Coating plants keep asking us for one wall panel that takes a single big feeder and splits it into nine three-phase circuits for their rectifiers. Today they string separate boxes along the wall. It runs on 480 V, 60 Hz. The feeder gives 1,000 A, a circuit takes up to 125 A, and the total never goes above the feeder. Leave room for three more circuits. Available fault current is up to 30 kA. Every circuit needs its own breaker, with a main switch ahead of them, plus neutral and earth terminals. It has to hold 2,000 V for a minute.

The feeder is three 200 mm² copper cables a phase, which need 230 mm from terminal to wall to bend. Circuits use one wire up to 70 mm². The hall reaches 40 °C and gets hosed and dusty, so IP54. It hangs on M12 anchors in a space 1,300 wide and 2,500 high, and may stand 450 mm off the wall, handle included. The hoist is good for 320 kg. There's pipework beside it, so the door must open past 100° but stop before 130°.

People work the switches with the door open, so live parts have to be covered. Maintenance locks circuits off one at a time with padlocks that have 6.35 mm shackles. If the lock goes on, the circuit must really be open, even after a fault has welded something. They also want to change one breaker from the front, with the panel dead, without touching the other circuits' wires. We expect 2,000 panels a year, and I'd like to build one for about $4,500 including all the switchgear. How you make it and who supplies it is up to you.

The designer's answer:

**What sets the size of things**

Three loads govern: 1,000 A all day in a 40 °C hall, a short circuit, and a fitter with a padlock. I design for 35 kA, which gives margin over the site's 30. The first peak is then about 2.1 × 35 = 74 kA. Between conductors 31.75 mm apart that is 2×10⁻⁷ × 0.87 × 73,500² / 0.03175, about 30 kN on every metre of bus.

**One bus, worked from both edges**

Three flat bars run up the panel, stacked one behind the other. Breakers grip their edges from left and right. Laid side by side with the same 25.4 mm gaps, the bars would take 356 mm instead of 102. That makes the panel 1,398 mm wide, over the 1,300 limit. Stacking costs depth, and depth is available.

The main breaker could stand below the bus. Its cable mouth lies 385 mm beyond the bar's edge, and the cables need room after that. This would add about 284 mm of height and reach 2,542 mm, over the 2,500 limit. So the main sits on the right edge at the bottom, with its mouth 254 mm from the wall, and feeds the bus through its jaws. The nine branches take the left edge, 114.3 mm each, and leave three bays free there.

**Bars and their insulators**

Each bar is copper, 101.6 × 6.35 mm. At its largest holes 467 mm² remain, or 2.1 A/mm² at 1,000 A. Four pressed SMC insulators hold the stack. Their fins stand 3.2 mm past the bars, and spigots on three of them pass through the bars into the next insulator. Seven M8 bolts at 203.2 mm each take 30 × 0.203 = 6 kN in a fault, about 164 MPa. Preload and the clamps' bending between bolts are still to be worked out. Only the middle spigot locates the stack lengthwise. Elsewhere the holes are oversize or slotted, so moulded and drilled pitches may differ.

**Breakers that plug on**

Bolted breakers would mean working on the bus at every change. Here sprung copper jaws slide 16 mm to grip the bar. Two hooks on a steel foot catch under the slotted pan, and one screw keeps a branch in place. A branch jaw has 2 × 14 × 1.52 = 43 mm² of CuCr1Zr, or 2.9 A/mm² at 125 A. A stainless hairpin backs it and keeps up the pressure when the copper is hot.

Springs throw a toggle over centre, and a crossbar moves all three poles together. The contact stands 58 mm from the crossbar's axis and swings 26°, so its near edge opens 24 mm (30 mm in the main, whose mechanism is 1.25 times the size). The branch's line strap doubles back under the contact, so fault current helps to throw the arm open. Steel plates then split the arc.

A branch trips by a bimetal and an armature. In the main, a heater strap would add loss in all three poles all day. Current transformers with 4,000 turns give 0.25 A at 1,000 A instead, and a small board releases a spring-driven plunger.

**A padlock that cannot lie**

Cams on the crossbar stand under the handle's yoke while the contacts touch. A welded branch stops at 4.2°, short of off at 7.5°. The lock hole is 77 mm from the pivot, so it misses the hasp's hole by 77 × sin 3.3° = 4.4 mm. Of a 7 mm hole 2.6 mm stays open, and a 6.35 mm shackle cannot enter. The main's lever has play on the handle. Locked 40 mm from its pivot, its holes would part by only about 2 mm, which should keep the shackle out, but narrowly. So it is locked at 81 mm, where they part by about 2 × 2 = 4 mm. The card window is 46 mm shorter than the trip unit's face, to make way for the long tail and its lug.

**A box the hoist can lift**

Box, door and trims are 1.9 mm steel. Box and door have about 7.3 m² of sheet. In 3 mm they would weigh 63 kg more, and the panel 336 kg against the hoist's 320.

The door closes on a hollow gasket, squeezed from 14 to 9.5 mm. That pushes back with about 650 N (6.5 m at an estimated 0.1 N/mm), too much for one catch on a door 2.2 m high. One handle therefore works a cam at mid-height and two rods at the ends. A drip hood covers the door's top edge. A stay in a slotted rail stops the door at 115.5°.

The box itself has no vents. Air circulates through slots in the end trims and cools on the door and walls. For an estimated 720 W over 4.7 m² at 5.5 W/m²K, the mean rise is about 28 K.

**Where tooling pays**

Two thousand panels need 18,000 branch breakers. Most of their small metal parts are stamped, many in progressive dies, and their cases are pressed from BMC. The main is needed only 2,000 times, so the plates of its mechanism are laser-cut. Apart from the stamped hinge leaves, the sheet parts of the box are cut or punched and folded without dedicated dies. The earth and neutral bars are tinned aluminium, which is cheaper than copper. Pressed parts need 0.6° of draft and rounded rooms.

Bought parts include the vault handle, standoffs, padlocks, most pins, the trip board's setting switches and fasteners.

**Putting it together**

1. Press in the pan studs, weld and coat the box, then fit the hood and earth bar.
2. Build each breaker from its base upward, and set each branch's thermal trip through key holes that are then sealed.
3. Stack insulators and bars on the pan, fit the neutral and end cover, and plug on the breakers.
4. Lower this interior onto six studs, then add fillers, covers, the plate that joins them on the right, and trims.
5. Hang the door and connect its earth lead.

**Check against the brief**

- Width, height, depth: met, at 1,144, 2,258 and 385 mm over door, flanges and handle, against 1,300, 2,500 and 450.
- Mass: met by estimate, about 273 kg against 320; weigh the first one.
- Nine circuits and three more: met. The pan has further bays on the right, but the earth bar has 13 ways: twelve circuits and the feeder. Beyond that it needs a second bar.
- Neutral terminals: met, 20 ways and a feeder lug.
- Feeder bending room: met, 254 mm where 230 is needed.
- Cable sizes: met, with three 20 mm bores a phase for the feeder (conductors of about 18.5 mm) and a 17 × 15 mm opening for a circuit's wire (about 11 mm).
- M12 anchors: met, four 14 mm holes.
- Door stop: met, 115.5°, between 100° and 130°.
- Lock only when open: met on geometry. On the main about 7 − 4 = 3 mm of the hole stays open, too little for a 6.35 mm shackle. This hangs on the lever's play, so it is to be tested with a welded sample.
- Live parts covered: met against a finger from straight in front. On the right a strip about 113 mm wide would be open down to the earthed pan, and a hand could reach sideways under the cover. A steel plate closes this strip from the fillers to the right cover, which holds it by three screws. It has to come off before a breaker can be plugged on there. To be tested with a probe.
- Changing one breaker: met without touching other wires, but the bottom and left trims and the centre cover come off first, 9 screws in all.
- 1,000 A, and 125 A a circuit, at 40 °C: to be tested. The main's contact force, an estimated 104 to 119 N a pole, is all its springs can close, and its short braids leave the toggle little to spare. It needs a heat run and an endurance run. The box's 28 K rise also uses up the 60 − 33 = 27 K between a branch bimetal's heating at 135% load and at 125 A, so it may trip early. It needs a compensating strip, as no one setting suits both a cold box and a hot one.
- 30 kA, 2,000 V, IP54: to be tested. IP54 covers splashes, not jets, so the buyer must still say whether a hose is aimed at the panel.
- $4,500: not costed; materials, bought parts and labour must be priced before release. Laser-cut plates in the main's mechanism, dieless sheet work in the box and aluminium terminal bars serve it.

design.py (build123d, millimetres) builds the pieces and their assembly, and ends with product, the parts list, where each made piece names the folder of its shop programs. Its other words: bodies: what moves as one, the first standing still; joins: how the copies of a body hold; joints: a tree, each at 0 in the pose drawn; after: joints that move first; holds_by: the pair that keeps a setting, or hand, or load; stops: copies that meet at the end of a range; loops: pins that close a linkage; followers: pushed along until they touch; springs: their two ends; cables: drawn only; order: each copy with the way it comes from, and how far; show: about six seconds of the product at work; along: threaded on before the wire is fixed; yearly: how many are made in a year; spec: the ratings, loads, sizes and flows of such a product; turn: leaves its place by turning; tools: tool points with their payload; harnesses: wires and cables with their ends, holds and runs, cut to length. Part 1 of 5:

FILE: design.py
"""Three-phase plug-on distribution panelboard, 480 V: a 1000 A main and nine 125 A branches."""
import math
from types import SimpleNamespace

from build123d import *


# ---------------------------------------------------------------- sizes: box and door (+y is the top in service)
SHEET = 1.9  # 14 gauge; an inner bend radius is one thickness, unless it is named
LONG_R = 4  # inside the folds of box, door and pan
RELIEF, SEAM = 2, 0.2  # the slit beside a fold; the gap at a corner that is welded shut
COLLAR_H = 1.5  # of a hole that is drawn through and tapped
BOX_X, BOX_Y = 558.8, 1092.2  # half width, half height
BOX_DEPTH = 330.2
RIM = 23.8
OPEN_X, WALL_X = BOX_X - RIM, BOX_X - SHEET
FLANGE_T, FLANGE_OUT, FLANGE_LEG = 3.04, 37, 32
FLANGE_HOLES = [(-457.2, 22), (457.2, 22)]  # wall bolts M12, and shackles for lifting
HOOD_Z, HOOD_STEP, HOOD_RETURN, HOOD_GAP = (262, 303, 311, 349), 6, 40, 2.2
HOOD_SCREW = (BOX_Y - 20, 292)  # y, z
HOOD_SEAL_T, HOOD_SEAL_Z = 3, 280  # as cut, before the hood squeezes it
HINGE_YS = [(i - 2.5) * 368.3 for i in range(6)]
HINGE_L, KNUCKLE_L, HINGE_BORE, HINGE_PIN = 76.2, 30, 6.5, 6  # the six leaves of box or door are welded on in one jig, strung on a rod
BOX_LEAF_T, BOX_LEAF_L, DOOR_LEAF_T, DOOR_LEAF_FOOT = 2.66, 38, 2.28, 14
KNUCKLE_PLAY, KNUCKLE_ROOM, PIN_HEAD = 1, 6.5, (9, 2)
HINGE_X, HINGE_Z = BOX_X + BOX_LEAF_T + HINGE_BORE / 2, BOX_DEPTH - 4
GASKET_W, GASKET_T, GASKET_SHUT = 19, 14, 9.5
GASKET_WALL, GASKET_R = 1.5, 3  # it is hollow, and pushes back with 0.1 N a mm: 65 N at the door's handle
GASKET_X, GASKET_Y = OPEN_X + GASKET_W / 2, BOX_Y - RIM + GASKET_W / 2
DOOR_Z = BOX_DEPTH + GASKET_SHUT  # inner face when shut
DOOR_X, DOOR_Y = HINGE_X + HINGE_BORE / 2 + DOOR_LEAF_T + SHEET, BOX_Y + 5
DOOR_LIP, LIP_NOTCH = DOOR_Z - HINGE_Z + 2, 5
DOOR_OPEN = 115.5  # here the stay's screw reaches the end of its slot
STAY_L, STAY_W, STAY_T, STAY_SHOULDER = 600, 25, 2.66, (8, 3)  # its screws are DIN 923 M6 x 3
STAY_AT, STAY_Y, STAY_SLOT_Z = (260, 300), -1060, -22  # (x, z) of its pivot, on its bracket's face; its slot, from the door
STAY_BRACKET, STAY_BRIM, STAY_RAIL_FOOT, STAY_RAIL_EDGE = (56, 40), 28, 21, 14
STIFFENER_X, STIFFENER_L, STIFFENER_W, STIFFENER_H, STIFFENER_BRIM = -400, 2060, 50, 20, 24
DIRECTORY_AT, DIRECTORY_SIZE, DIRECTORY_H, DIRECTORY_BRIM, DIRECTORY_FRAME = (-190, -150), (230, 290), 16, 18, 22  # takes a letter-size card
LATCH_X, LATCH_TURN, LATCH_GRIP = -490, 90, 140  # one vault handle shuts the door at three points
LATCH_HOLE, LATCH_BODY, LATCH_SPINDLE, LATCH_SQUARE = (22.5, 20.2), (22, 19.9), 14, 8  # the cut-out of quarter-turn latches: a circle with two flats
RIM_Z = -GASKET_SHUT - SHEET  # the underside of the box's rim, from the shut door
ROD_W, ROD_T, ROD_CRANK, ROD_EYE = 15.875, 6.35, 23, 10
ROD_BITE, ROD_RAMP = 20, (15, 5)  # how far a rod goes under the rim; the length and rise of its nose
ROD_X = ROD_CRANK * math.sin(math.radians(LATCH_TURN / 2))  # beside the spindle; it is also half the stroke
ROD_L = BOX_Y - RIM + ROD_BITE - ROD_X
GUIDE_T, GUIDE_W, GUIDE_FOOT, GUIDE_H, GUIDE_Y, GUIDE_PLAY = 2.66, 32, 30, 24, 1036, 0.3
CAM_T, CAM_Z, CAM_W, CAM_REACH = 4.76, RIM_Z - ROD_T - 0.1, 28, 54
CAM_WING, CAM_WING_L, CAM_RAMP = 21, 18, 15  # the wing's width, length and slope
CAM_WASHER, ROD_SHOULDER = (18, 6.4, 1.6), (8, 5)  # ISO 7093 M6; DIN 923 M6 x 5
KEEPER_W, KEEPER_L = ROD_W, 70
BOND_WALL, BOND_DOOR = (-900, 293), (470, -740)  # the studs of the door's earth lead: (y, z) on the wall, (x, y) on the door
BOND_FLANGE, BOND_LUG_T, BOND_WASHER_T, BOND_LEAD = (14, 5), 1, 0.7, 260

# ---------------------------------------------------------------- sizes: trims and dead front
TRIM_Z, TOP_TRIM_Z = 259, 306
TRIM_X, TRIM_INNER_X, TRIM_Y, TRIM_END_Y = 533, 376, 798, 1088
TRIM_SCREW_X, SIDE_SCREW_YS = 525.5, (-691, 20, 731)
BOTTOM_SCREW_YS, TOP_SCREW_YS = (-1040, -816), (845, 1040)
RAIL_W, RAIL_LEG, RAIL_YS, RAIL_END = 42, 25, (-1080, 805), 20
BOTTOM_FOLD_Y, BOTTOM_LIP_Y, BOTTOM_LIP_Z = -773, -737, 175
TOP_FOLD_Y, TOP_LIP_Y, TOP_NOTCH = 815, 788, (60, 5, 28)
LEFT_TRIM_DEPTH, RIGHT_TRIM_DEPTH = 115, 62
VENT_L, VENT_W, VENT_PITCH, VENT_COUNT, VENT_Y = 101.6, 6.35, (120.65, 12.7), (7, 12), 928
COVER_Z, COVER_START_Y, COVER_SCREW_Y = 168, -768, -756
CENTRE_COVER_W, CENTRE_COVER_LIP, RIGHT_COVER_XS, RIGHT_COVER_LIP, RIGHT_COVER_BACK = 246, 27, (212, 430), 17, 85
LINER_W, LINER_T, LINER_YS = 234, 0.8, (-730, 622)
STRIP_XS, STRIP_START_Y, STRIP_SCREW_X, STRIP_SCREW_YS = (89, 238), -361, 227, (-320, 134, 588)  # from the right fillers to the right cover, and down to the main
COVER_FIX, COVER_TAB = 70, (25, 9)  # tabs and screws stand so far to each side of a cover's middle
END_COVER_XS, END_COVER_Z, END_COVER_Y = (-400, 432), 210, 860
END_COVER_FOOT, END_COVER_CORNER, END_COVER_APRON_Z, BUS_NOTCH_W = 24, 5, 92, 160
END_COVER_SCREWS = [(x, y) for x in (END_COVER_XS[0] - 13, END_COVER_XS[1] + 13) for y in (665, 825)]
BARRIER_T, BARRIER_R, BARRIER_L, BARRIER_RIVETS = 1.5, 2, 200, [(-219, 665), (251, 665)]
BRACKET_Y, BRACKET_SCREW_Y, BRACKET_W, BRACKET_LEG = -774, -790, 190, 28

# ---------------------------------------------------------------- sizes: pan and bus stack (x from the bus, z from the pan)
PAN_T, PAN_Z, PAN_XS, PAN_YS, PAN_FOOT = SHEET, 31.75, (-485, 465), (-805, 965), 34
LIFT_D, LIFT_HOLES = 20, [(x, y) for x in (-330, 130) for y in (PAN_YS[0] + 25, PAN_YS[1] - 25)]  # for the shackles that lift the interior
STUDS = [(x, y) for x in (PAN_XS[0] - 18, PAN_XS[1] + 18) for y in (-720, 30, 780)]
STUD_D, STUD_L, STUD_HEAD, STUD_HOLE = 8, 20, 10.8, 10  # the largest stud that clinches in the box's sheet; its head lies flush in the back
BUS_X = -133.35
PITCH = 38.1
SPACE_END, SPACES = 628.65, 36  # the mounting space runs down from here, on both edges of the bus
SLOT_L, SLOT_W, SLOT_TO_SCREW = 26, 6.35, 8
MID_FRAME_SLOT = 391
PLUG_TRAVEL = 16
BAR_W, BAR_T, BAR_EDGE, BAR_YS = 101.6, 6.35, 1.5, (-735, 620)  # 645 mm2 for 1200 A
BAR_PITCH = 31.75
BAR_ZS = [25.4 + i * BAR_PITCH for i in range(3)]
STACK_H = BAR_ZS[0] + BAR_ZS[2]
CORE_W, CORE_WALL, FIN_W, FIN_T, INSULATOR_R, INSULATOR_YS = 34, 5, 108, 4, 4, (-760, 630)
BAR_HOLE, SPIGOT_D, NEST = 25, 24.4, 7  # each insulator reaches through a bar into the next: 51 or more of creepage from bar to bar
STACK_BOLT_YS = [-667 + i * 203.2 for i in range(7)]
LOCATING_Y = STACK_BOLT_YS[3]  # the middle spigot alone sets bars and insulators lengthwise
FLOATING_YS = [y for y in STACK_BOLT_YS if y != LOCATING_Y]
WIDE_BAR_HOLE, STACK_FLOAT = 28, 2  # at the others a bar's holes are oversize, and an insulator's are slots, so much longer than wide
SLEEVE_D, SLEEVE_BORE, SLEEVE_L, SLEEVE_HOLE = 15.875, 8.4, STACK_H - 0.8, 16
FRONT_SHEET_T, CLAMP_T, CLAMP_W, CLAMP_LEG, CLAMP_YS = 0.5, 2.66, 44, 16, (-715, 600)
FILLER_WALL, FILLER_XS, FILLER_SCREW_X = 2.5, (100, 232, 255), 247
FILLER_SPLAY, FILLER_RIB, FILLER_R, FILLER_PEG = 6, (1.5, 7.5), 0.8, (3.4, 1.8)  # the legs lean over 3 degrees, as the mould shuts along them
NEUTRAL_Y, STANDOFF_H, STANDOFF_X, NEUTRAL_LUG_X = 895, 50, 232, 276  # in the top gutter, where only the top trim covers it
LUG_BOLT_XS, LUG_THREAD_L = (-9.5, 9.5), 16  # under each lug of the feeder
BRANCH_WAYS = SimpleNamespace(xs=[22 * (i - 9.5) for i in range(20)], bore=13, screw=10)  # a way for each three-pole bay
EARTH_WAYS = SimpleNamespace(xs=[0, *(s * x for s in (-1, 1) for x in (22, *range(72, 161, 22)))], bore=13, screw=10)
EARTH_Z, EARTH_BOLT_X = 183, 44.45
NEUTRAL_BAR = SimpleNamespace(w=38.1, xs=(-STANDOFF_X - 20, NEUTRAL_LUG_X + 20), ways=(BRANCH_WAYS,), bolt_xs=(-STANDOFF_X, STANDOFF_X, *(NEUTRAL_LUG_X + x for x in LUG_BOLT_XS)))
EARTH_BAR = SimpleNamespace(w=25.4, xs=(-175, 175), ways=(EARTH_WAYS,), bolt_xs=(-EARTH_BOLT_X, EARTH_BOLT_X))

# ---------------------------------------------------------------- sizes: breakers (x from the bus to the lugs, z from the pan)
DRAFT = 0.6
PLAY = 0.15  # between the plates of a mechanism
PRESS, RUN, TOGGLE_RUN = -0.02, 0.1, 0.03  # a hole against its pin; those of the links are reamed, as their play comes off the wipe
JAW_X, SHROUD_WALL_XS, SHROUD_H = 39, (66, 70), 106
COMB = (8.4, 12.6)  # the shroud's fins, from a bar's middle plane
LEDGE_H, HOOK_DEPTH, HOOK_REACH, PRY_HOLE = 14, 10, 6, 10
FIXED_CONTACT_L, MOVING_CONTACT_L = 10, 8
STRAP_END = 9  # beyond the middle of the fixed contact
CASE_R, PILOT_DEPTH, SCREW_SEAT = 3, 16, 12  # the cover's screws: their holes below the split, their seats above it
RIB_R, SHROUD_R = 1.5, 2  # at the roots of ribs and fins; in the shroud's rooms. Those of base and cover have the breaker's "corner", half its wall
RUN_OUT = 0.05  # a floor's round ends so far inside the wall
SHUT_OFF = 4  # where a mould's parting steps, the piece's edge leans so much
TONGUE_W, TONGUE_H = 6.5, 6  # between the lugs, the base's partitions reach into the cover's
LAP_W, LAP_H = 1.5, 5  # along a branch's arc chambers they lap: 13 from pole to pole
SOLE_L, SOLE_T, SOLE_HALF = 14, 2.4, 52  # a branch's shroud reaches under its base: 14 or more from the straps to the pan
SHIELD_XS, SHIELD_TOP, SHIELD_SLOT = (140, 143.4), 46, 8  # the wall between a branch's middle line strap and its mechanism
BACKSTOP_W, BACKSTOP_LAP, ANVIL_Y = 8, 6, 4.5
BRANCH_VENT_L = 8  # the notches in the roof of a branch's shroud
VENT_XS, BAFFLE_XS, BAFFLE_TOP = (72, 88), (113, 117), 131  # in and on the roof of the main's shroud
CHUTE_BACK, CHUTE_CHEEK, CHUTE_GROOVE, CHUTE_KEEPER, CHUTE_HOLD = 3, 3.5, 1.2, (3.5, 5.5), 14
FIRST_PLATE, PLATE_PITCH = 6, 7.5
BRANCH = SimpleNamespace(
    name="Branch", spaces=3, k=1, origin=(160, 58), pole=36, wall=3.2, floor=6, roof=3, corner=1.6, lug_corner=1, face=106, shoulder=106, boss=110,
    front=84, chamber=(96, 225), lug_room=(232.5, 255.5), back=260, throat=12.4, ledge=16, slot=309, hook=38.1, foot_t=1.9,
    sheet=1.52, cradle_t=1.9, latch_t=1.52, pin=3, eye=4, toggle_eye=4.7, frame_y=13.6, spring=(7.2, 1.3), spring_ys=(-8, 8), groove=(1.4, 2.6), contact_spring=(7, 1.1),
    blades=(0,), arcing=(), blade_t=4.76, hub=10, tip=2, braid=8, load_x=200, strap=(15.9, 3.04), pegs=(90, 104), peg=3.2,
    load_z=53, lug_z=49, cable_w=18, chute_end=128, plates=5, plate_t=1.52, grip=(14, 84), grip_t=13.8, button_wall=(-0.5, -1),
    screw=(3.5, 25), screws=[(x, y) for x in (90, 244) for y in (-18, 18)], shroud_screw=(3.5, 25), shroud_screw_z=8, foot_screws=(-22, 22), retainers=(0,),
    lug_screw=(12, 20), rivet=(3, 5.5), knee_l=22, lower_link=17.1, blow_open=24, lift=18,
    pins={"arm pin": (3, 20), "cradle pin": (3, 30), "frame pin": (3, 30), "latch pin": (3, 30), "yoke pin": (3, 4), "spring pin": (3, 26), "reset pin": (3, 26)})
MAIN = SimpleNamespace(
    name="Main", spaces=10, k=1.25, origin=(275, BAR_ZS[0] + BAR_T / 2 + 46), pole=90, wall=6, floor=7, roof=5, corner=3, lug_corner=2, face=132, shoulder=117, boss=144,
    front=126, chamber=(184, 392), lug_room=(398.5, 438), back=445, throat=38, ledge=18, slot=496, hook=114.3, foot_t=1.9,
    sheet=2.28, cradle_t=4.76, latch_t=1.9, pin=5, eye=5.5, toggle_eye=5.7, frame_y=38.5, spring=(13.7, 2.3), spring_ys=(-28.9, -15, 15, 28.9), groove=(2.5, 4.6), contact_spring=(9, 1.8),
    blades=[12.4 * i for i in range(-2, 3)], arcing=(0,), blade_t=6.35, hub=33.2, tip=3, braid=11, load_x=333, strap=(63.5, BAR_T), pegs=(196,), peg=5,
    load_z=BAR_ZS[0] - BAR_T / 2, lug_z=BAR_ZS[0] - BAR_T / 2, cable_w=75, chute_end=235, plates=7, plate_t=2.28, grip=(30, 87.5), grip_t=23, button_wall=(1.5, -1),
    screw=(4.8, 25), screws=[(x, s * y) for x, y in ((176, 45), (437, 45), (146, 180), (328, 180)) for s in (-1, 1)], shroud_screw=(4.8, 70), shroud_screw_z=6.5,
    foot_screws=(-90, 0, 90), retainers=(-76.2, 76.2),
    lug_screw=(16, 20), rivet=(5, 10), knee_l=66, lower_link=17.2, blow_open=16, lift=17.5,
    pins={"arm pin": (5, 66), "cradle pin": (8, 82), "frame pin": (5, 82), "latch pin": (4, 82), "yoke pin": (5, 5.5), "spring pin": (5, 76), "reset pin": (5, 76)})
BRANCH_COUNT = 9
BRANCH_YS = [SPACE_END - (i + 0.5) * BRANCH.spaces * PITCH for i in range(BRANCH_COUNT)]
MAIN_Y = SPACE_END - (SPACES - MAIN.spaces / 2) * PITCH

# The toggle mechanism, as (x, z) from its origin
CROSSBAR_AT, CRADLE_AT, TOGGLE_AT, LATCH_AT, TRIP_AT = (18, -29), (-22, 12), (4, 22), (39, -11), (48, 14)
HANDLE_AT = (7.5, -14)  # below the knee and to its off side: while the contacts touch, the springs pull the handle back to on
CRANK, CONTACT, ARM_SPRING = (-18, 8), (-58, -3), (-7.5, -14)  # from the crossbar's axis, contacts touching
UPPER_LINK, SPRING_R, BRIDGE_R, SKIRT_R = 27, 52, 56.6, 61  # the lower link sets the wipe: 2.8 in a branch and 3.9 in the main, before the pins' play and the bar's twist come off it
ARM_HALF, ARM_SEAT, JOURNAL_R, TRIP_BAR_R, BAR_COLLAR, PHASE_COLLAR_R = 5, 6, 8, 4, 3, 13
ON, TRIPPED, BLOCKED, OFF, RESET = -22.5, -7, 4.2, 7.5, 8.5  # the handle, from upright; the toggle shuts at -13.5 and breaks by 2
OPEN_ANGLE = 26  # the crossbar, from touch
CLOSED_LEAN = 6  # the upper link at its stop, just past centre
FLAT_HEAD = (5.5, 0.8)  # of a branch's toggle rivet, DIN 7338: the operating springs swing past its heads
TRIP_ANGLE, LATCH_SWING = 8, 11  # how far trip bar and primary latch turn
TRIP_BAR_PLAY, TRIP_BAR_CLEAR = 0.4, 1.5  # at each face that sets a trip bar endwise; at the far ends of the main's
ARM_HEEL, ARM_TAIL, BRAID_LAP = (2.5, -1.5), (5, 1.75), 8  # a braid is welded to its arm beside the crossbar's axis, and so far from the end of the load strap
ARM = [(-52, CONTACT[1]), (-47, -ARM_HALF), (-14.5, -ARM_HALF), (-12, ARM_SEAT), (-3, ARM_SEAT), ARM_HEEL, (7.5, 5), (0, 15.5), (-20, 15.5), (-29, ARM_HALF)]
ARM_NOSE, ARCING_HORN = [(-58, ARM_HALF), (-63, 2), (-63, CONTACT[1])], [(-68, ARM_HALF), (-73, 6.5), (-74.5, 3), (-73.5, CONTACT[1])]
ARCING_TIP, ARCING_LEAD, ARCING_PAD = (-68.5, CONTACT[1]), 1, (12, 16)  # the main's arcing tips are so much thicker: they touch first and part last, on pads of their own
RUNNER_T, RUNNER_W, RUNNER_FOOT, RUNNER_L, RUNNER_RISE = 1.52, 30, 8.5, 8.5, 15
HUB_XS, HUB_ZS = (-25, 9), (-18, 13)
HUB = [(-24.2, -10), (-14, HUB_ZS[0]), (5, HUB_ZS[0]), (8, -15), (9.4, 6), (-6, HUB_ZS[1]), (-23, HUB_ZS[1]), (-25.6, 7.5)]  # below the axis its front and back lean, as the mould shuts there
KEEL, KEEL_Y = [(-30, 3), (-28, -28), (9, -28), (16.5, -22), (18.3, 3)], 50  # under the main's hubs, at its own size; where the outer two begin
YOKE_ROOM = [(-9, 1), (-31, 1), (-31, -6)]  # the middle keel's shoulders slope away under the yoke's heels
TROUGH_Z = -9
TROUGH = [(-26, -ARM_HALF), (-21.5, -ARM_HALF), (-19, -7.5), (-12, TROUGH_Z), (4, TROUGH_Z), (4, 14), (-26, 14)]
LINK_ROOM, BRAID_ROOM = [(-26, 2.5), (-12, 2.5), (-6, 14), (-26, 14)], [(1.5, TROUGH_Z - 1), (15, -14), (15, 14), (0.5, 14)]
SPRING_ROOM = [(-11.8, TROUGH_Z), (-3, TROUGH_Z), (-2.5, 14), (-12.5, 14)]
BLOCKER = [(0, 0), (13.2, 0), (13, 5), (11.4, 9.1), (8.9, 11.6), (7.5, 9), (1, 8.5)]  # a cam on each side of the middle hub
TOE_AT, TOE_TIP, RESET_PIN, RESET_EYE = (28.4, -18.6), [(-2.7, 2.7), (0.8, -0.8), (3, 1.5), (1.5, 7.5)], (17.5, 37), 3.8  # where the yoke's toes meet those cams; its reset pin, from its pivot
CRADLE_BACK = [(-7, -7), (-14, 0), (-28.5, 8), (-28.5, 16), (-21, 28), (-15, 28), (4, 27), (7.5, 25.5), (9.3, 21), (9.8, 14.8)]
CRADLE_HORN, CRADLE_HEEL, CRADLE_SHOULDER = [(33.2, 21), (33, 6)], (32, -7), 3
CRADLE_FLANK = (-3, 2)  # the face that stops the knee when off: its ends, along the upper link
CRADLE_STOP = 12.5  # along the spur on its back
FRAME_FOOT, FRAME_TABS, FRAME_TAB = (-10, 36), (-3.5, 29.5), (8, 3)
FRAME_EARS = [((-32, -26.5), 31), ((28.5, 34), 31)]  # the cover bears on these
FRAME = [(FRAME_FOOT[1], -22), (43.5, -16), (43.5, -7), (36, 31), (26.5, 31), (17, 11), (-12, 11), (-24, 31), (-34, 31), (-29, 6), (FRAME_FOOT[0], -14)]
CATCH_X, LATCH_ZS, LATCH_EAR = 34, (-16, 19), (43.5, -5)  # the primary latch: its web's face, foot and top; its ears' end and top
CATCH_ZS, CATCH_BITE, LATCH_PLAY = (-8, -1.5), 1.2, 0.1  # the window that takes the cradle's tail
LATCH_W, LATCH_ROOT, LATCH_BITE, LATCH_WINDOW = 12, 2, 0.8, 5  # the trip bar's latch, and the two windows that it enters on a trip
LATCH_GAP, LATCH_NOTCH = 0.3, 5.5
LATCH_SPRING, LATCH_HOOK, LATCH_ANCHOR, HOOK_HOLE = (4, 0.45), (CATCH_X, 0.5), (24, 12.5), 2  # outside and wire; its holes in the web and in a side frame
TRIP_SPRING, TRIP_SPRING_AT = (4.5, 0.4, 12), (8, 11.5)  # outside, wire, fitted length; from the trip bar's axis and the last pole
PADDLE, SPRING_TAB = (3, 8, 9.5), (11, 6, 3)  # on the trip bar: along x, y, z
BUTTON_D, BUTTON_L, BUTTON_FOOT, BUTTON_OFF_WALL = 5, 36, (8.5, 2.5), 7  # push to trip
SKIRT_T, SKIRT_ANGLES, GRIP_TAPER, SOCKET_DEPTH, SOCKET_WALL, LOCK_HOLE_R, LOCK_HOLE = 2.2, (-44, 39), 3.5, 3, 2.5, 77, 7
HANDLE_SCREWS = [(-6.5, -4), (6.5, 4)]  # through the main's yoke
BRANCH_BOSS, SLOT_LIP = ((129, 221), 43), 3
RISER_X, HEATER_X = 74, 219
BIMETAL_T, BIMETAL_W, BIMETAL_ZS, BIMETAL_COLLAR = 1.52, 14, (11, 85), 1
BIMETAL_PAD, BIMETAL_PAD_Z = (7.5, 0.8), 18  # across and high
CALIBRATION_SCREW, CALIBRATION_Z, CALIBRATION_GAP = (2.5, 10), 79.5, 1.3
KEY_HOLE, KEY_SLANT, KEY_REACH = 3, 25, 44  # a ball-ended key reaches each of these screws through the shut case
YOKE_ZS, ARMATURE_L, ARMATURE_YS, ARMATURE_ROOT, ANCHOR_NOTCH = (35, 48), 36, (7, 11.5), 2, (1.5, 2.2)
JAW_T, JAW_W, JAW_SLIT, JAW_FLARE, JAW_BACK = 1.52, 20, (6, 28), 1.2, 6.5
JAW_XS = (JAW_X + 0.4, JAW_X + 4.5, JAW_X + 10, JAW_X + 19)  # tip, both ends of the land that touches the bar, shoulder
HAIRPIN_T, HAIRPIN_W, HAIRPIN_X = 0.76, 5.6, 60  # the branch jaw's backing spring, and the middle of its bow
BRANCH_LUG_X, BRANCH_LUG_L, BRANCH_LUG_W, BRANCH_LUG_TOP, BRANCH_LUG_WINDOW = 244, 22, 23.6, 30, (17, 18)
HASP_T, HASP_EAR, EAR_HOLE, HASP_SCREWS = 1.9, (207, 33), 8.5, [(152, 30), (176, 30)]
FINGER_T, FINGER_LEAF_T, FINGER_FLARE, FINGER_ARCH = 3.04, 0.76, 1.7, 0.7
FINGER_XS = (JAW_X + 0.5, JAW_X + 6, 56, 81, 105)  # tip, contact line, crown, root, heel
FINGER_SLITS, FINGER_SLIT_W, FINGER_RIVETS, FINGER_HOLE = (-16.6, 0, 16.6), 3, [(95, -16), (95, 16)], 6.1
FINGER_GRIP = BAR_T + 2 * (FINGER_T + FINGER_LEAF_T)
MAIN_STRAP_X, MAIN_RISER_X, MAIN_STRAP_R = BAR_W / 2 + 5, 118, 7.7
MAIN_STEP_X, MAIN_CEILING, MAIN_REBATE = 341, 125, (11, 5)
MAIN_BOSS, MAIN_RECESS = ((216, MAIN_STEP_X - 2), 69), ((233, 326), 57, 5)  # round the handle: ends, half width, depth
SIDE_ROOM_WALLS, SIDE_BAYS, SIDE_RIBS = (12, 16), [(155, 319), (337, MAIN.back - MAIN.wall)], (195, 240, 425)  # the accessory rooms
LOFT_XS, LOFT_YS, LOFT_BAY = (MAIN.front + 15, MAIN_STEP_X - 8), (139, 173), ((157, 317), (165, 183))  # under the raised face
LINE_SCREW_X, LOAD_SCREWS = 150, [(394, -20), (394, 20)]  # these hold the main's straps to its base
MAIN_LUG_X, MAIN_LUG_H, BARRELS = 418, 59, (-24, 0, 24)  # its mouth is 254 from the wall: the room to bend three cables of 400 kcmil
MAIN_LUG_W, MAIN_LUG_L, BARREL_D, BARREL_Z = 74, 35, 20, 30
CT_X, CT_L, CT_LIMB, CT_HALF, CT_ZS, CT_BORE_R = 368, 18, 7.5, 40.5, (13.5, 46), 0.3
CT_WALL, CT_BUILD, CT_WINDING_L, CT_SLEEVE_XS = 1, 8, 60, (-22, 18)  # 4000 turns give 0.25 A at 1000 A; hot, the wave is true to 9 kA, and its peak to 15
CT_BARRIER_X, CT_BARRIER_T, CT_BARRIER_ZS = -20.5, 1.5, (MAIN.floor + 0.5, 89)
CT_WALL_XS, CT_WALL_Z, CT_JAMB = (349.2, 353.6), 80, 5  # behind the barrier, a wall of the cover comes down on two jambs of the base
ACTUATOR_AT, ACTUATOR_L, ACTUATOR_W, ACTUATOR_BACK, ACTUATOR_STROKE = (392, -161, 13), 39, 20, 13, 6
ACTUATOR_SCREWS, ACTUATOR_EARS = [(-2, -16), (-2, 16)], (12, 42)
MAGNET, POLE_T, POLE_Z, STEM_D, STEM_EDGE = (15, 1), 1.5, 7, 8, 0.3  # a thin magnet, which the coil can cancel; the pole piece gathers its flux
COIL_Z, COIL_L, COIL_D, FORMER_D, FORMER_FLANGE, FLANGE_R = MAGNET[1] + POLE_T, 18, 19, 10.5, 1.2, 0.4
SHOULDER_D, SHOULDER_T, SHOULDER_Z = 15, 2, ACTUATOR_L - ACTUATOR_STROKE
PUSH_ROD, PUSH_ROD_SEAT, MAIN_PADDLE = (4, 55), 9.7, (10, 5)
PLUNGER_SPRING = (11, 1, SHOULDER_Z - SHOULDER_T - COIL_Z - COIL_L)
RESET_T, RESET_W, RESET_SCREWS, RESET_FOLD = 1.9, 10, (-8.5, 1.5), 14  # the reset lever is a leaf on a seat at the crossbar's end
RESET_SEAT_XS, RESET_SEAT_W, RESET_SEAT_ZS = (-13, 11), 14, (11, -4)
RESET_CROWN, RESET_TIP = (38, 13), 3.2  # from the crossbar's axis, contacts open; short of the plunger's axis
WIRE_X, WIRE_NOTCH, PLUG_AT, PLUG_WINDOW = 386, (7, 9), (26, -16), (22, 9)  # the plug, from the trip unit's middle
DUCT_W, DUCT_END, DUCT_WALL, DUCT_LID_T = 32, -104, 4.5, 1.5  # round that plug
TRIP_UNIT, TRIP_UNIT_SIZE, BOARD_Z = (241, -95), (156, 50), 116
BOARD_SIZE, BOARD_T, BOARD_R = (133, 41), 1.6, 3
DIALS, DIAL_HOLE = [(x, y) for x in (32, 58) for y in (-9, 9)], 7.5
DIAL_STEPS, TICK_RS, TICK_W, TICK_DEPTH = 10, (4.75, 7), 0.3, 0.3
WINDOW_AT, WINDOW_SIZE = (218, 152), (110, 44)  # it ends short of the lever's pivot block
PLATE_Z, PLATE_T, PLATE_EDGE, BOARD_SCREW_X = MAIN.face - 1.5, 2, 5, (-58, 45)  # a plate's screws stand so far from its ends
FLAGS, FLAG_SIZE, FLAG_Z = [(246, -36), (246, 36)], (18, 38), MAIN.boss - 6
SIGHT_Y, SIGHT_SIZE, OFF_FLAG, OFF_FLAG_ANGLE = 26, (10, 12), (10, 12, 0.5), -38  # the wells under the lenses; the flags on the handle's skirt
LEVER_AT, LEVER_Z, LEVER_L, LEVER_T, LEVER_SWING = (309, 80), 146, 230, 15.6, 31.5
LEVER_LOCK_X, LEVER_PLAY, KNOB_Z, KNOB_STUD_L, KNOB_THREAD_L, POST_D, POST_L = -18, 0.2, 27, 20, 23, 15, 22
BLOCK_H, LEVER_LOCK_Z = LEVER_Z - MAIN.face - LEVER_PLAY, LEVER_T / 2 - LEVER_PLAY
LEVER_TAB_YS = (77, 86)  # the tab by which the main is locked off: so far out, a welded main keeps the holes 4 apart
LEVER_ARM = [(10, LEVER_TAB_YS[1]), (-28, LEVER_TAB_YS[1]), (-28, LEVER_TAB_YS[0]), (-10, LEVER_TAB_YS[0]), (-10, 12), (-14, 0), (-14, -150), (-10, -LEVER_L), (10, -LEVER_L), (20, -140), (20, -24), (14, 0), (10, 12)]
LEVER_HUB, LEVER_HUB_H, LEVER_END_D, KNOB_NECK = [(20, -22), (-30, -26), (-33, -80), (-28, -140), (18, -146), (23, -80)], 28, 36, 26
LEVER_SKIN, LEVER_CORE_R, LEVER_POCKET = 5, 2.5, ((-22, -2), (-112, -68))
HUB_CORES, ARM_CORE = [((-22, 12), (-62, -32)), ((4, 15), LEVER_POCKET[1]), ((-22, 12), (-136, -118))], ((-6, 7), (22 - LEVER_L, -152))
BLOCK_SCREWS, BLOCK_SEAT, BLOCK_BOSS, BLOCK_CORES, CAST_R = [(-20, 11.5), (13, 60)], 8, 12.5, (2.8, -6.6), 0.8
BLOCK_XS, BLOCK_YS, BLOCK_WALL, BLOCK_LUG = (-28, 21), (-10, 80), 2.5, ((-25, -11), (69, 76))
MAIN_HASP_H, MAIN_HASP_SCREW, MAIN_HASP_TURN = 19, 12, 28  # the ear stands so far round the shackle, which then draws out past the lever
MAIN_PADLOCK_AT, MAIN_PADLOCK_TURN, MAIN_PADLOCK_TILT = (270, 97), -127, 5

# ---------------------------------------------------------------- sizes: padlocks
PADLOCK_W, PADLOCK_T, PADLOCK_L, COLLAR_L = 38, 20, 48, 7
SHACKLE_D, SHACKLE_R, SHACKLE_L, SHACKLE_IN = 6.35, 12, 40, 3
PADLOCK_TURNS = (0, -6, 0, -9, 0, 1, 1, -9, 9)[:BRANCH_COUNT]
LINK_L, LINK_W, LINK_WIRE, RING_R, RING_Y = 11, 4.4, 1, 6.5, -30

CLEAR = {2.9: 3.2, 3.5: 4, 4.2: 4.5, 5: 5.5, 6: 7, 8: 9, 12: 14}  # the hole for a screw that passes through folded sheet or a bar
CUT = Mode.SUBTRACT
X, Y, Z = Vector(1, 0, 0), Vector(0, 1, 0), Vector(0, 0, 1)


# ---------------------------------------------------------------- sketches and features used throughout
def about(middle, size):
    return middle - size / 2, middle + size / 2


def both(half):
    return -half, half


def turned(point, angle, origin=(0, 0)):
    """An (x, z) point turned about +y, then moved to origin."""
    c, s = math.cos(math.radians(angle)), math.sin(math.radians(angle))
    return origin[0] + point[0] * c + point[1] * s, origin[1] - point[0] * s + point[1] * c


def lean(a, b):
    """The turn about +y that points +z from a to b."""
    return math.degrees(math.atan2(b[0] - a[0], b[1] - a[1]))


def outline(points, r=0):
    with BuildSketch() as sketch:
        with BuildLine():
            Polyline(*points, close=True)
        make_face()
        if r:
            fillet(sketch.vertices(), r)
    return sketch.sketch


def bent(points, t, r=None):
    """The section of a sheet of thickness t whose middle runs through the points, with inner radius r."""
    with BuildSketch() as sketch:
        with BuildLine():
            FilletPolyline(*points, radius=(r or t) + t / 2)
        trace(line_width=t)
    return sketch.sketch


def slot(a, b, w):
    """A slot with round ends about a and b."""
    with BuildSketch() as sketch:
        SlotCenterPoint(((a[0] + b[0]) / 2, (a[1] + b[1]) / 2), b, w)
    return sketch.sketch


def flatted(d, across_flats):
    with BuildSketch() as sketch:
        Circle(d / 2)
        Rectangle(d, across_flats, mode=Mode.INTERSECT)
    return sketch.sketch


def along_x(sketch, xs, mode=Mode.ADD):
    """Extrudes a (y, z) sketch."""
    extrude(Plane.YZ.offset(xs[0]) * sketch, xs[1] - xs[0], dir=X, mode=mode)


def along_y(sketch, ys, mode=Mode.ADD):
    """Extrudes an (x, z) sketch."""
    extrude(Plane.XZ.offset(-ys[0]) * sketch, ys[1] - ys[0], dir=Y, mode=mode)


def along_z(sketch, zs, mode=Mode.ADD):
    """Extrudes an (x, y) sketch."""
    extrude(Plane.XY.offset(zs[0]) * sketch, zs[1] - zs[0], dir=Z, mode=mode)


def pad(xs, ys, zs, draft=0, r=0, pull=Z, mode=Mode.ADD, end_r=0):
    """A rectangle with corners r, extruded along the pull from the first value of that range to the second, narrowing by the draft. Its far end is rounded with end_r."""
    if pull == Z:
        run, size = zs[1] - zs[0], (abs(xs[1] - xs[0]), abs(ys[1] - ys[0]))
        plane = Plane((sum(xs) / 2, sum(ys) / 2, zs[0]), X, Z * run)
    else:
        run, size = xs[1] - xs[0], (abs(ys[1] - ys[0]), abs(zs[1] - zs[0]))
        plane = Plane((xs[0], sum(ys) / 2, sum(zs) / 2), Y, X * run)
    with BuildPart() as feature:
        with BuildSketch():
            RectangleRounded(*size, r) if r else Rectangle(*size)
        extrude(amount=abs(run), taper=draft)
        if end_r:
            fillet(feature.edges().group_by(Axis.Z)[-1], end_r)
    add(plane * feature.part, mode=mode)


def pocket(xs, ys, zs, draft=0, r=0, pull=Z, end_r=0):
    pad(xs, ys, zs, draft, r, pull, CUT, end_r)


def moulded_room(xs, ys, zs, r, pull=Z):
    """A drafted pocket whose floor and corners are rounded with r. The floor's rounds run out into the walls, and meet those of the corners in mitres."""
    depth = zs if pull == Z else xs
    with BuildPart() as core:
        pad(xs, ys, zs, DRAFT, pull=pull)
        fillet(core.edges().filter_by_position(Axis((0, 0, 0), pull), *about(sum(depth) / 2, RUN)), r)
        pad(*[span if span is depth else (min(span) - RUN_OUT, max(span) + RUN_OUT) for span in (xs, ys, zs)], DRAFT, pull=pull, mode=Mode.INTERSECT, end_r=r)
    add(core.part, mode=CUT)


def rib(xs, ys, zs, root=RIB_R, r=0):
    """A drafted pad that is rounded into the face it stands on."""
    with BuildPart() as feature:
        pad(xs, ys, zs, DRAFT, r)
        pad(*[(low - root - SEAM, high + root + SEAM) for low, high in (xs, ys)], (zs[0], zs[0] + math.copysign(1, zs[0] - zs[1])))
        foot = feature.faces().filter_by_position(Axis.Z, *about(zs[0], RUN))[0]
        fillet(foot.inner_wires()[0].edges(), root)
    add(feature.part)


def between(ends, walls):
    """The stretches that are left between the walls."""
    edges = [ends[0], *[face for wall in walls for face in wall], ends[1]]
    return list(zip(edges[::2], edges[1::2]))


def tapered(section, w, start, end, draft=DRAFT):
    """An (x, z) sketch extruded to a width w at z = start, which narrows by the draft toward z = end."""
    box = section.bounding_box()
    with BuildPart() as feature:
        pad((box.min.X - 2, box.max.X + 2), about(0, w), (start, end), draft)
        along_y(section, both(w), Mode.INTERSECT)
    return feature.part


def bosses(points, d, way, length, draft=0, mode=Mode.ADD):
    end, standing = d / 2 - length * math.tan(math.radians(draft)), (Align.CENTER, Align.CENTER, Align.MIN)
    with Locations(*[Plane(point, z_dir=way) for point in points]):
        Cone(d / 2, end, length, align=standing, mode=mode) if draft else Cylinder(d / 2, length, align=standing, mode=mode)


def holes(points, d, way, depth, draft=0):
    bosses(points, d, way, depth, draft, CUT)


def collars(points, d, t, h=COLLAR_H):
    """Tapped holes in a sheet whose upper face holds the points, drawn through to its underside."""
    bosses(points, d + t, -Z, t + h)
    holes(points, d, -Z, t + h)


def pilot(d):
    """The hole for a thread-forming screw."""
    return round(0.78 * d, 1)


def copies(piece, places):
    return [place * piece for place in places]


def tube(outer, inner, length):
    with BuildPart() as part:
        with BuildSketch():
            Circle(outer / 2)
            Circle(inner / 2, mode=CUT)
        extrude(amount=length)
    return part.part


def plate(xs, ys, t, r=0):
    with BuildPart() as part:
        pad(xs, ys, (0, t), r=r)
    return part.part


# ---------------------------------------------------------------- box and door
def box_wrapper():
    x, back, rim = BOX_X - SHEET / 2, SHEET / 2, BOX_DEPTH - SHEET / 2
    with BuildPart() as part:
        along_y(bent([(-OPEN_X, rim), (-x, rim), (-x, back), (x, back), (x, rim), (OPEN_X, rim)], SHEET, LONG_R), both(BOX_Y))
        holes([(-BOX_X, *HOOD_SCREW)], pilot(6.3), X, 2 * BOX_X)
        holes([(x, y, 0) for x, y in STUDS], STUD_D, Z, SHEET)
    return part.part


def make_box():
    with BuildPart() as part:
        add(box_wrapper())
        holes([(x, y, 0) for x, y in STUDS], STUD_HEAD, Z, (STUD_HEAD - STUD_D) / 2, 45)
    return part.part


def make_pan_stud():
    """It is pressed in from behind, so that its nut draws the head against the sheet."""
    with BuildPart() as part:
        add(clinch_stud(STUD_D, STUD_L))
        bosses([(0, 0, 0)], STUD_HEAD, Z, (STUD_HEAD - STUD_D) / 2, 45)
    return part.part


def make_top_wall():
    """Its outer face is y = 0. The installer cuts the conduit entries."""
    rim, fold, end = BOX_DEPTH - SHEET / 2, BOX_DEPTH - LONG_R - 1.5 * SHEET, OPEN_X - SEAM
    with BuildPart() as part:
        with BuildSketch(Plane.XZ):
            with Locations((0, BOX_DEPTH / 2)):
                RectangleRounded(2 * WALL_X, BOX_DEPTH - 2 * SHEET, LONG_R)
        extrude(amount=SHEET)
        pocket(both(end), (-SHEET, 0), (fold, BOX_DEPTH))
        for x in both(end + RELIEF / 2):
            along_y(slot((x, fold), (x, BOX_DEPTH), RELIEF), (-SHEET, 0), CUT)
        along_x(bent([(-SHEET / 2, fold), (-SHEET / 2, rim), (-RIM, rim)], SHEET, LONG_R), both(end))
    return part.part


def make_bottom_wall():
    with BuildPart() as part:
        add(make_top_wall())
        holes([(x, 0, EARTH_Z) for x in both(EARTH_BOLT_X)], CLEAR[8], -Y, SHEET)
    return part.part


def make_mounting_flange():
    t = FLANGE_T
    with BuildPart() as part:
        along_x(bent([(t / 2, FLANGE_LEG), (t / 2, t / 2), (FLANGE_OUT, t / 2)], t), both(TRIM_X))
        holes([(x, y, 0) for x, y in FLANGE_HOLES], CLEAR[12], Z, t)
    return part.part


def make_drip_hood():
    low, step, out, top = HOOD_Z
    y, x = SHEET / 2, BOX_X + SHEET / 2
    with BuildPart() as part:
        along_x(bent([(y, low), (y, step), (y + HOOD_STEP, out), (y + HOOD_STEP, top)], SHEET), both(DOOR_X))
        for s in (-1, 1):
            pocket((s * (BOX_X - 2 * SHEET), s * DOOR_X), (0, 2 * HOOD_STEP), (low, out + 4))
        along_z(bent([(-x, -HOOD_RETURN), (-x, y), (x, y), (x, -HOOD_RETURN)], SHEET), (low, step - 3))
        holes([(-DOOR_X, HOOD_SCREW[0] - BOX_Y - HOOD_GAP, HOOD_SCREW[1])], CLEAR[6], X, 2 * DOOR_X)
    return part.part


def make_hood_seal():
    return plate(both(OPEN_X + GASKET_W), about(0, GASKET_W), HOOD_SEAL_T)


def rail(ys, screw_ys, side):
    """An angle on a side wall; the trims lie on z = 0."""
    x = side * (WALL_X - SHEET / 2)
    with BuildPart() as part:
        along_y(bent([(x, -RAIL_LEG), (x, -SHEET / 2), (side * (WALL_X - RAIL_W), -SHEET / 2)], SHEET), ys)
        collars([(side * TRIM_SCREW_X, y, 0) for y in screw_ys], 6, SHEET)
    return part.part


def make_left_rail():
    return rail(RAIL_YS, BOTTOM_SCREW_YS + SIDE_SCREW_YS, -1)


def make_right_rail():
    return rail(RAIL_YS, BOTTOM_SCREW_YS + SIDE_SCREW_YS, 1)


def make_top_rail():
    half = (TOP_SCREW_YS[1] - TOP_SCREW_YS[0]) / 2
    return rail(both(half + RAIL_END), both(half), 1)


def make_door():
    """Its inner face is z = 0. The lips meet at the corners, and are notched round each hinge."""
    x, y, z, corner = DOOR_X - SHEET / 2, DOOR_Y - SHEET / 2, SHEET / 2, LONG_R + SHEET + SEAM
    with BuildPart() as part:
        along_y(bent([(-x, -DOOR_LIP), (-x, z), (x, z), (x, -DOOR_LIP)], SHEET, LONG_R), both(DOOR_Y - corner))
        along_x(bent([(-y, -DOOR_LIP), (-y, z), (y, z), (y, -DOOR_LIP)], SHEET, LONG_R), both(DOOR_X - corner))
        for s in (-1, 1):
            pad(about(s * x, SHEET), both(DOOR_Y - SHEET - SEAM), (-DOOR_LIP, -LONG_R - SHEET / 2))
            pad(both(DOOR_X - SHEET - SEAM), about(s * y, SHEET), (-DOOR_LIP, -LONG_R - SHEET / 2))
        for y in HINGE_YS:
            pocket(about(x, 2 * SHEET), about(y, HINGE_L + LIP_NOTCH), (-DOOR_LIP, LIP_NOTCH - DOOR_LIP))
        along_z(Pos(LATCH_X, 0) * flatted(*LATCH_HOLE), (0, SHEET), CUT)
    return part.part


def make_door_stiffener():
    x, z, brim = STIFFENER_W / 2, -SHEET / 2, STIFFENER_W / 2 + STIFFENER_BRIM
    with BuildPart() as part:
        along_y(bent([(-brim, z), (-x, z), (-x, -STIFFENER_H), (x, -STIFFENER_H), (x, z), (brim, z)], SHEET, LONG_R), about(0, STIFFENER_L))
    return part.part


def gasket_section():
    with BuildSketch() as sketch, Locations((0, GASKET_T / 2)):
        RectangleRounded(GASKET_W, GASKET_T, GASKET_R)
        RectangleRounded(GASKET_W - 2 * GASKET_WALL, GASKET_T - 2 * GASKET_WALL, GASKET_R - GASKET_WALL, mode=CUT)
    return sketch.sketch


def make_side_gasket():
    with BuildPart() as part:
        along_y(gasket_section(), both(GASKET_Y + GASKET_W / 2))
    return part.part


def make_end_gasket():
    with BuildPart() as part:
        along_x(gasket_section(), both(OPEN_X))
    return part.part


def hinge_leaf(t, length, gaps):
    """A leaf that hangs along -z on the -x side of its pin, curled three quarters round it."""
    r = HINGE_BORE / 2
    with BuildPart() as part:
        with BuildSketch(Plane.XZ):
            Circle(r + t)
            Circle(r, mode=CUT)
            Rectangle(r + t, r + t, align=Align.MAX, mode=CUT)
            with Locations((-r, 0)):
                Rectangle(t, length, align=Align.MAX)
        extrude(amount=HINGE_L / 2, both=True)
        for ys in gaps:
            pocket(both(KNUCKLE_ROOM), ys, both(KNUCKLE_ROOM))
    return part.part


def make_box_leaf():
    return hinge_leaf(BOX_LEAF_T, BOX_LEAF_L, [about(0, KNUCKLE_L + 2 * KNUCKLE_PLAY)])


def make_door_leaf():
    """It lies in the corner of the door's lip and face."""
    t = DOOR_LEAF_T
    x, z = -(HINGE_BORE + t) / 2, HINGE_Z - DOOR_Z + t / 2
    with BuildPart() as part:
        add(hinge_leaf(t, KNUCKLE_ROOM + 1, [(s * KNUCKLE_L / 2, s * HINGE_L / 2) for s in (-1, 1)]))
        along_y(bent([(x, -KNUCKLE_ROOM), (x, z), (x + DOOR_LEAF_FOOT, z)], t), about(0, HINGE_L))
    return part.part


def make_hinge_pin():
    """Headed, and peened at its other end."""
    d, h = PIN_HEAD
    with BuildPart() as part:
        Cylinder(HINGE_PIN / 2, HINGE_L)
        with Locations(*[(0, 0, z) for z in both((HINGE_L + h) / 2)]):
            Cylinder(d / 2, h)
        rims = part.edges().filter_by(GeomType.CIRCLE).sort_by(Axis.Z)
        chamfer([rims[0], rims[-1]], h / 4)
    return part.part

def make_directory_holder():
    """A pocket on the door, open at its top, whose window shows the list of circuits."""
    (w, h), t, face, corner = DIRECTORY_SIZE, SHEET / 2, SHEET / 2 - DIRECTORY_H, 3 * SHEET
    x, brim, bottom = w / 2, w / 2 + DIRECTORY_BRIM, -h / 2 - corner
    with BuildPart() as part:
        along_y(bent([(-brim, -t), (-x, -t), (-x, face), (x, face), (x, -t), (brim, -t)], SHEET), about(0, h))
        along_x(bent([(-h / 2, face), (bottom, face), (bottom, -SEAM)], SHEET), both(x - DIRECTORY_FRAME))
        pocket(both(x - DIRECTORY_FRAME), both(h / 2 - DIRECTORY_FRAME), about(face, SHEET), r=2 * LONG_R)
    return part.part


def stay_end(angle):
    """How far along the door the stay's screw stands in its slot."""
    x, z = turned((STAY_AT[0] - HINGE_X, STAY_AT[1] - HINGE_Z), -angle, (HINGE_X, HINGE_Z - DOOR_Z))
    return x - math.sqrt(STAY_L**2 - (z - STAY_SLOT_Z) ** 2)


def make_door_stay():
    """Upright about its pivot. It bears 640 N when the door's weight hangs on it."""
    with BuildPart() as part:
        along_y(slot((0, 0), (0, STAY_L), STAY_W), about(0, STAY_T))
        for z, d in ((0, STAY_SHOULDER[0]), (STAY_L, 6)):
            holes([(0, -STAY_T, z)], d + GUIDE_PLAY, Y, 2 * STAY_T)
    return part.part


def make_stay_bracket():
    """A hat on the bottom wall, about the stay's pivot."""
    t, (w, h) = STAY_T / 2, STAY_BRACKET
    x, brim, wall = w / 2, w / 2 + STAY_BRIM, SHEET + t - BOX_Y - STAY_Y
    with BuildPart() as part:
        along_z(bent([(-brim, wall), (-x, wall), (-x, -t), (x, -t), (x, wall), (brim, wall)], STAY_T), about(0, h))
        holes([(0, 0, 0)], 6 + GUIDE_PLAY, -Y, STAY_T)
    return part.part


def make_stay_rail():
    """A slotted angle on the door."""
    t, edge = STAY_T / 2, STAY_RAIL_EDGE
    start, end = stay_end(0) - STAY_SHOULDER[0], stay_end(DOOR_OPEN) - GUIDE_PLAY / 2
    with BuildPart() as part:
        along_x(bent([(t, STAY_SLOT_Z - edge), (t, -t), (STAY_RAIL_FOOT, -t)], STAY_T), (start - edge, end + edge))
        along_y(slot((start, STAY_SLOT_Z), (end, STAY_SLOT_Z), STAY_SHOULDER[0] + GUIDE_PLAY), (0, STAY_T), CUT)
    return part.part


def make_latch_housing():
    """It comes with a seal under its flange and one on its spindle."""
    with BuildPart() as part:
        bosses([(0, 0, SHEET)], 44, Z, 5, 20)
        along_z(flatted(*LATCH_BODY), (RIM_Z + 1, SHEET))
        holes([(0, 0, RIM_Z)], LATCH_SPINDLE + RUN, Z, 20)
    return part.part


def make_latch_handle():
    """It points to the hinges when the door is free, and hangs down when it is latched."""
    top, end = SHEET + 5.1, CAM_Z - CAM_T + SEAM
    with BuildPart() as part:
        pad((-12, LATCH_GRIP), both(11), (top + 26, top + 38), 4, 9)
        fillet(part.edges().group_by(Axis.Z)[-1], 4)
        bosses([(0, 0, top)], 30, Z, 28, 10)
        bosses([(0, 0, CAM_Z)], LATCH_SPINDLE, Z, top - CAM_Z)
        pad(about(0, LATCH_SQUARE), about(0, LATCH_SQUARE), (end, CAM_Z))
        holes([(0, 0, end)], 6, Z, 14)
    return part.part


def make_latch_cam():
    """Its wing runs under the keeper first, and draws the door down on its gasket; its two cranks shoot the rods."""
    t, edge, cranks = CAM_T, -CAM_W / 2, [(x, x) for x in both(ROD_X)]
    fold = (edge - t / 2, t / 2)
    with BuildPart() as part:
        with BuildSketch() as blank:
            add(slot(*cranks, CAM_W))
            Rectangle(CAM_W, CAM_REACH, align=(Align.CENTER, Align.MAX))
            fillet([corner for corner in blank.vertices() if abs(abs(corner.X) + edge) < RUN and -CAM_REACH < corner.Y], t / 2)
        extrude(amount=t)
        along_y(bent([(edge, t / 2), fold, turned((-CAM_WING, 0), -CAM_RAMP, fold)], t, 2 * t), (-CAM_REACH, CAM_WING_L - CAM_REACH))
        pocket(about(0, LATCH_SQUARE + 2 * RUN), about(0, LATCH_SQUARE + 2 * RUN), (0, t))
        holes([(x, y, 0) for x, y in cranks], ROD_SHOULDER[0] + GUIDE_PLAY, Z, t)
    return part.part


def make_latch_rod():
    """About its screw. The nose wedges under the rim at an end of the box."""
    length, rise = ROD_RAMP
    with BuildPart() as part:
        along_x(outline([(-ROD_EYE, 0), (-ROD_EYE, -ROD_T), (ROD_L, -ROD_T), (ROD_L, -rise), (ROD_L - length, 0)]), about(0, ROD_W))
        holes([(0, 0, 0)], 6, -Z, ROD_T)
    return part.part


def make_rod_guide():
    """It stands on the door, and its slot takes the gasket's force from the rod."""
    t = GUIDE_T
    with BuildPart() as part:
        along_x(bent([(-GUIDE_FOOT, -t / 2), (0, -t / 2), (0, -GUIDE_H)], t), about(0, GUIDE_W))
        pocket(about(0, ROD_W + 2 * GUIDE_PLAY), both(t), (RIM_Z - ROD_T - GUIDE_PLAY / 2, RIM_Z + 1.5 * GUIDE_PLAY))
    return part.part


def make_latch_keeper():
    """It lies under the side rim, for the cam to ride on."""
    return plate(about(0, KEEPER_W), about(0, KEEPER_L), ROD_T)


def slotted_screw(d, h):
    """DIN 923 M6. Its shoulder is z = 0."""
    with BuildPart() as part:
        bosses([(0, 0, 0)], 6, -Z, 9)
        bosses([(0, 0, 0)], d, Z, h)
        bosses([(0, 0, h)], 13, Z, 3.1)
        pocket(both(7), both(0.8), (h + 1.5, h + 3.1))
    return part.part


def make_bond_stud():
    d, h = BOND_FLANGE
    with BuildPart() as part:
        add(clinch_stud(6, h + 12))
        bosses([(0, 0, 0)], d, Z, h)
    return part.part


def terminal_bar(bar):
    """A square bar along x, with a cross hole for each wire and a set screw over it."""
    w = bar.w
    with BuildPart() as part:
        pad(bar.xs, about(0, w), about(0, w))
        for ways in bar.ways:
            holes([(x, -w / 2, -w / 8) for x in ways.xs], ways.bore, Y, w)
            holes([(x, 0, w / 2) for x in ways.xs], ways.screw, -Z, w * 5 / 8)
        holes([(x, 0, w / 2) for x in bar.bolt_xs], CLEAR[8], -Z, w)
    return part.part


def make_earth_bar():
    return terminal_bar(EARTH_BAR)


def make_neutral_bar():
    return terminal_bar(NEUTRAL_BAR)


def make_standoff():
    with BuildPart() as part:
        with BuildSketch(Plane.XZ):
            Polygon((0, 0), (18, 0), (22, 20), (22, STANDOFF_H - 20), (18, STANDOFF_H), (0, STANDOFF_H), align=None)
        revolve(axis=Axis.Z)
        holes([(0, 0, 0), (0, 0, STANDOFF_H - 16)], 8, Z, 16)
    return part.part


# ---------------------------------------------------------------- trims and dead front
def vents(y, z):
    with BuildSketch(Plane.XY.offset(z)) as sketch:
        with Locations((0, y)), GridLocations(*VENT_PITCH, *VENT_COUNT):
            SlotOverall(VENT_L, VENT_W)
    return sketch.sketch


def make_bottom_trim():
    """Its tongue folds down between the side trims and laps over the dead front. An apron, down to the last filler, shuts the left channel off from the ends of the bus"""
    z, y, lip = -SHEET / 2, BOTTOM_FOLD_Y - SHEET / 2, BOTTOM_LIP_Z - TRIM_Z - SHEET / 2
    with BuildPart() as part:
        pad(both(TRIM_X), (-TRIM_END_Y, -TRIM_Y - 1), (-SHEET, 0))
        along_x(bent([(-TRIM_Y - 1, z), (y, z), (y, lip), (BOTTOM_LIP_Y, lip)], SHEET), both(TRIM_INNER_X - 1))
        apron = BOTTOM_LIP_Y + 1.5 * SHEET + 0.5
        along_x(bent([(BOTTOM_LIP_Y, lip), (apron, lip), (apron, PAN_Z + BRANCH.face + 1 - TRIM_Z)], SHEET), (1 - TRIM_INNER_X, BUS_X - CENTRE_COVER_W / 2 - 1))
        extrude(vents(-VENT_Y, 0), -SHEET, mode=CUT)
        holes([(x, y, 0) for x in both(TRIM_SCREW_X) for y in BOTTOM_SCREW_YS], CLEAR[6], -Z, SHEET)
    return part.part
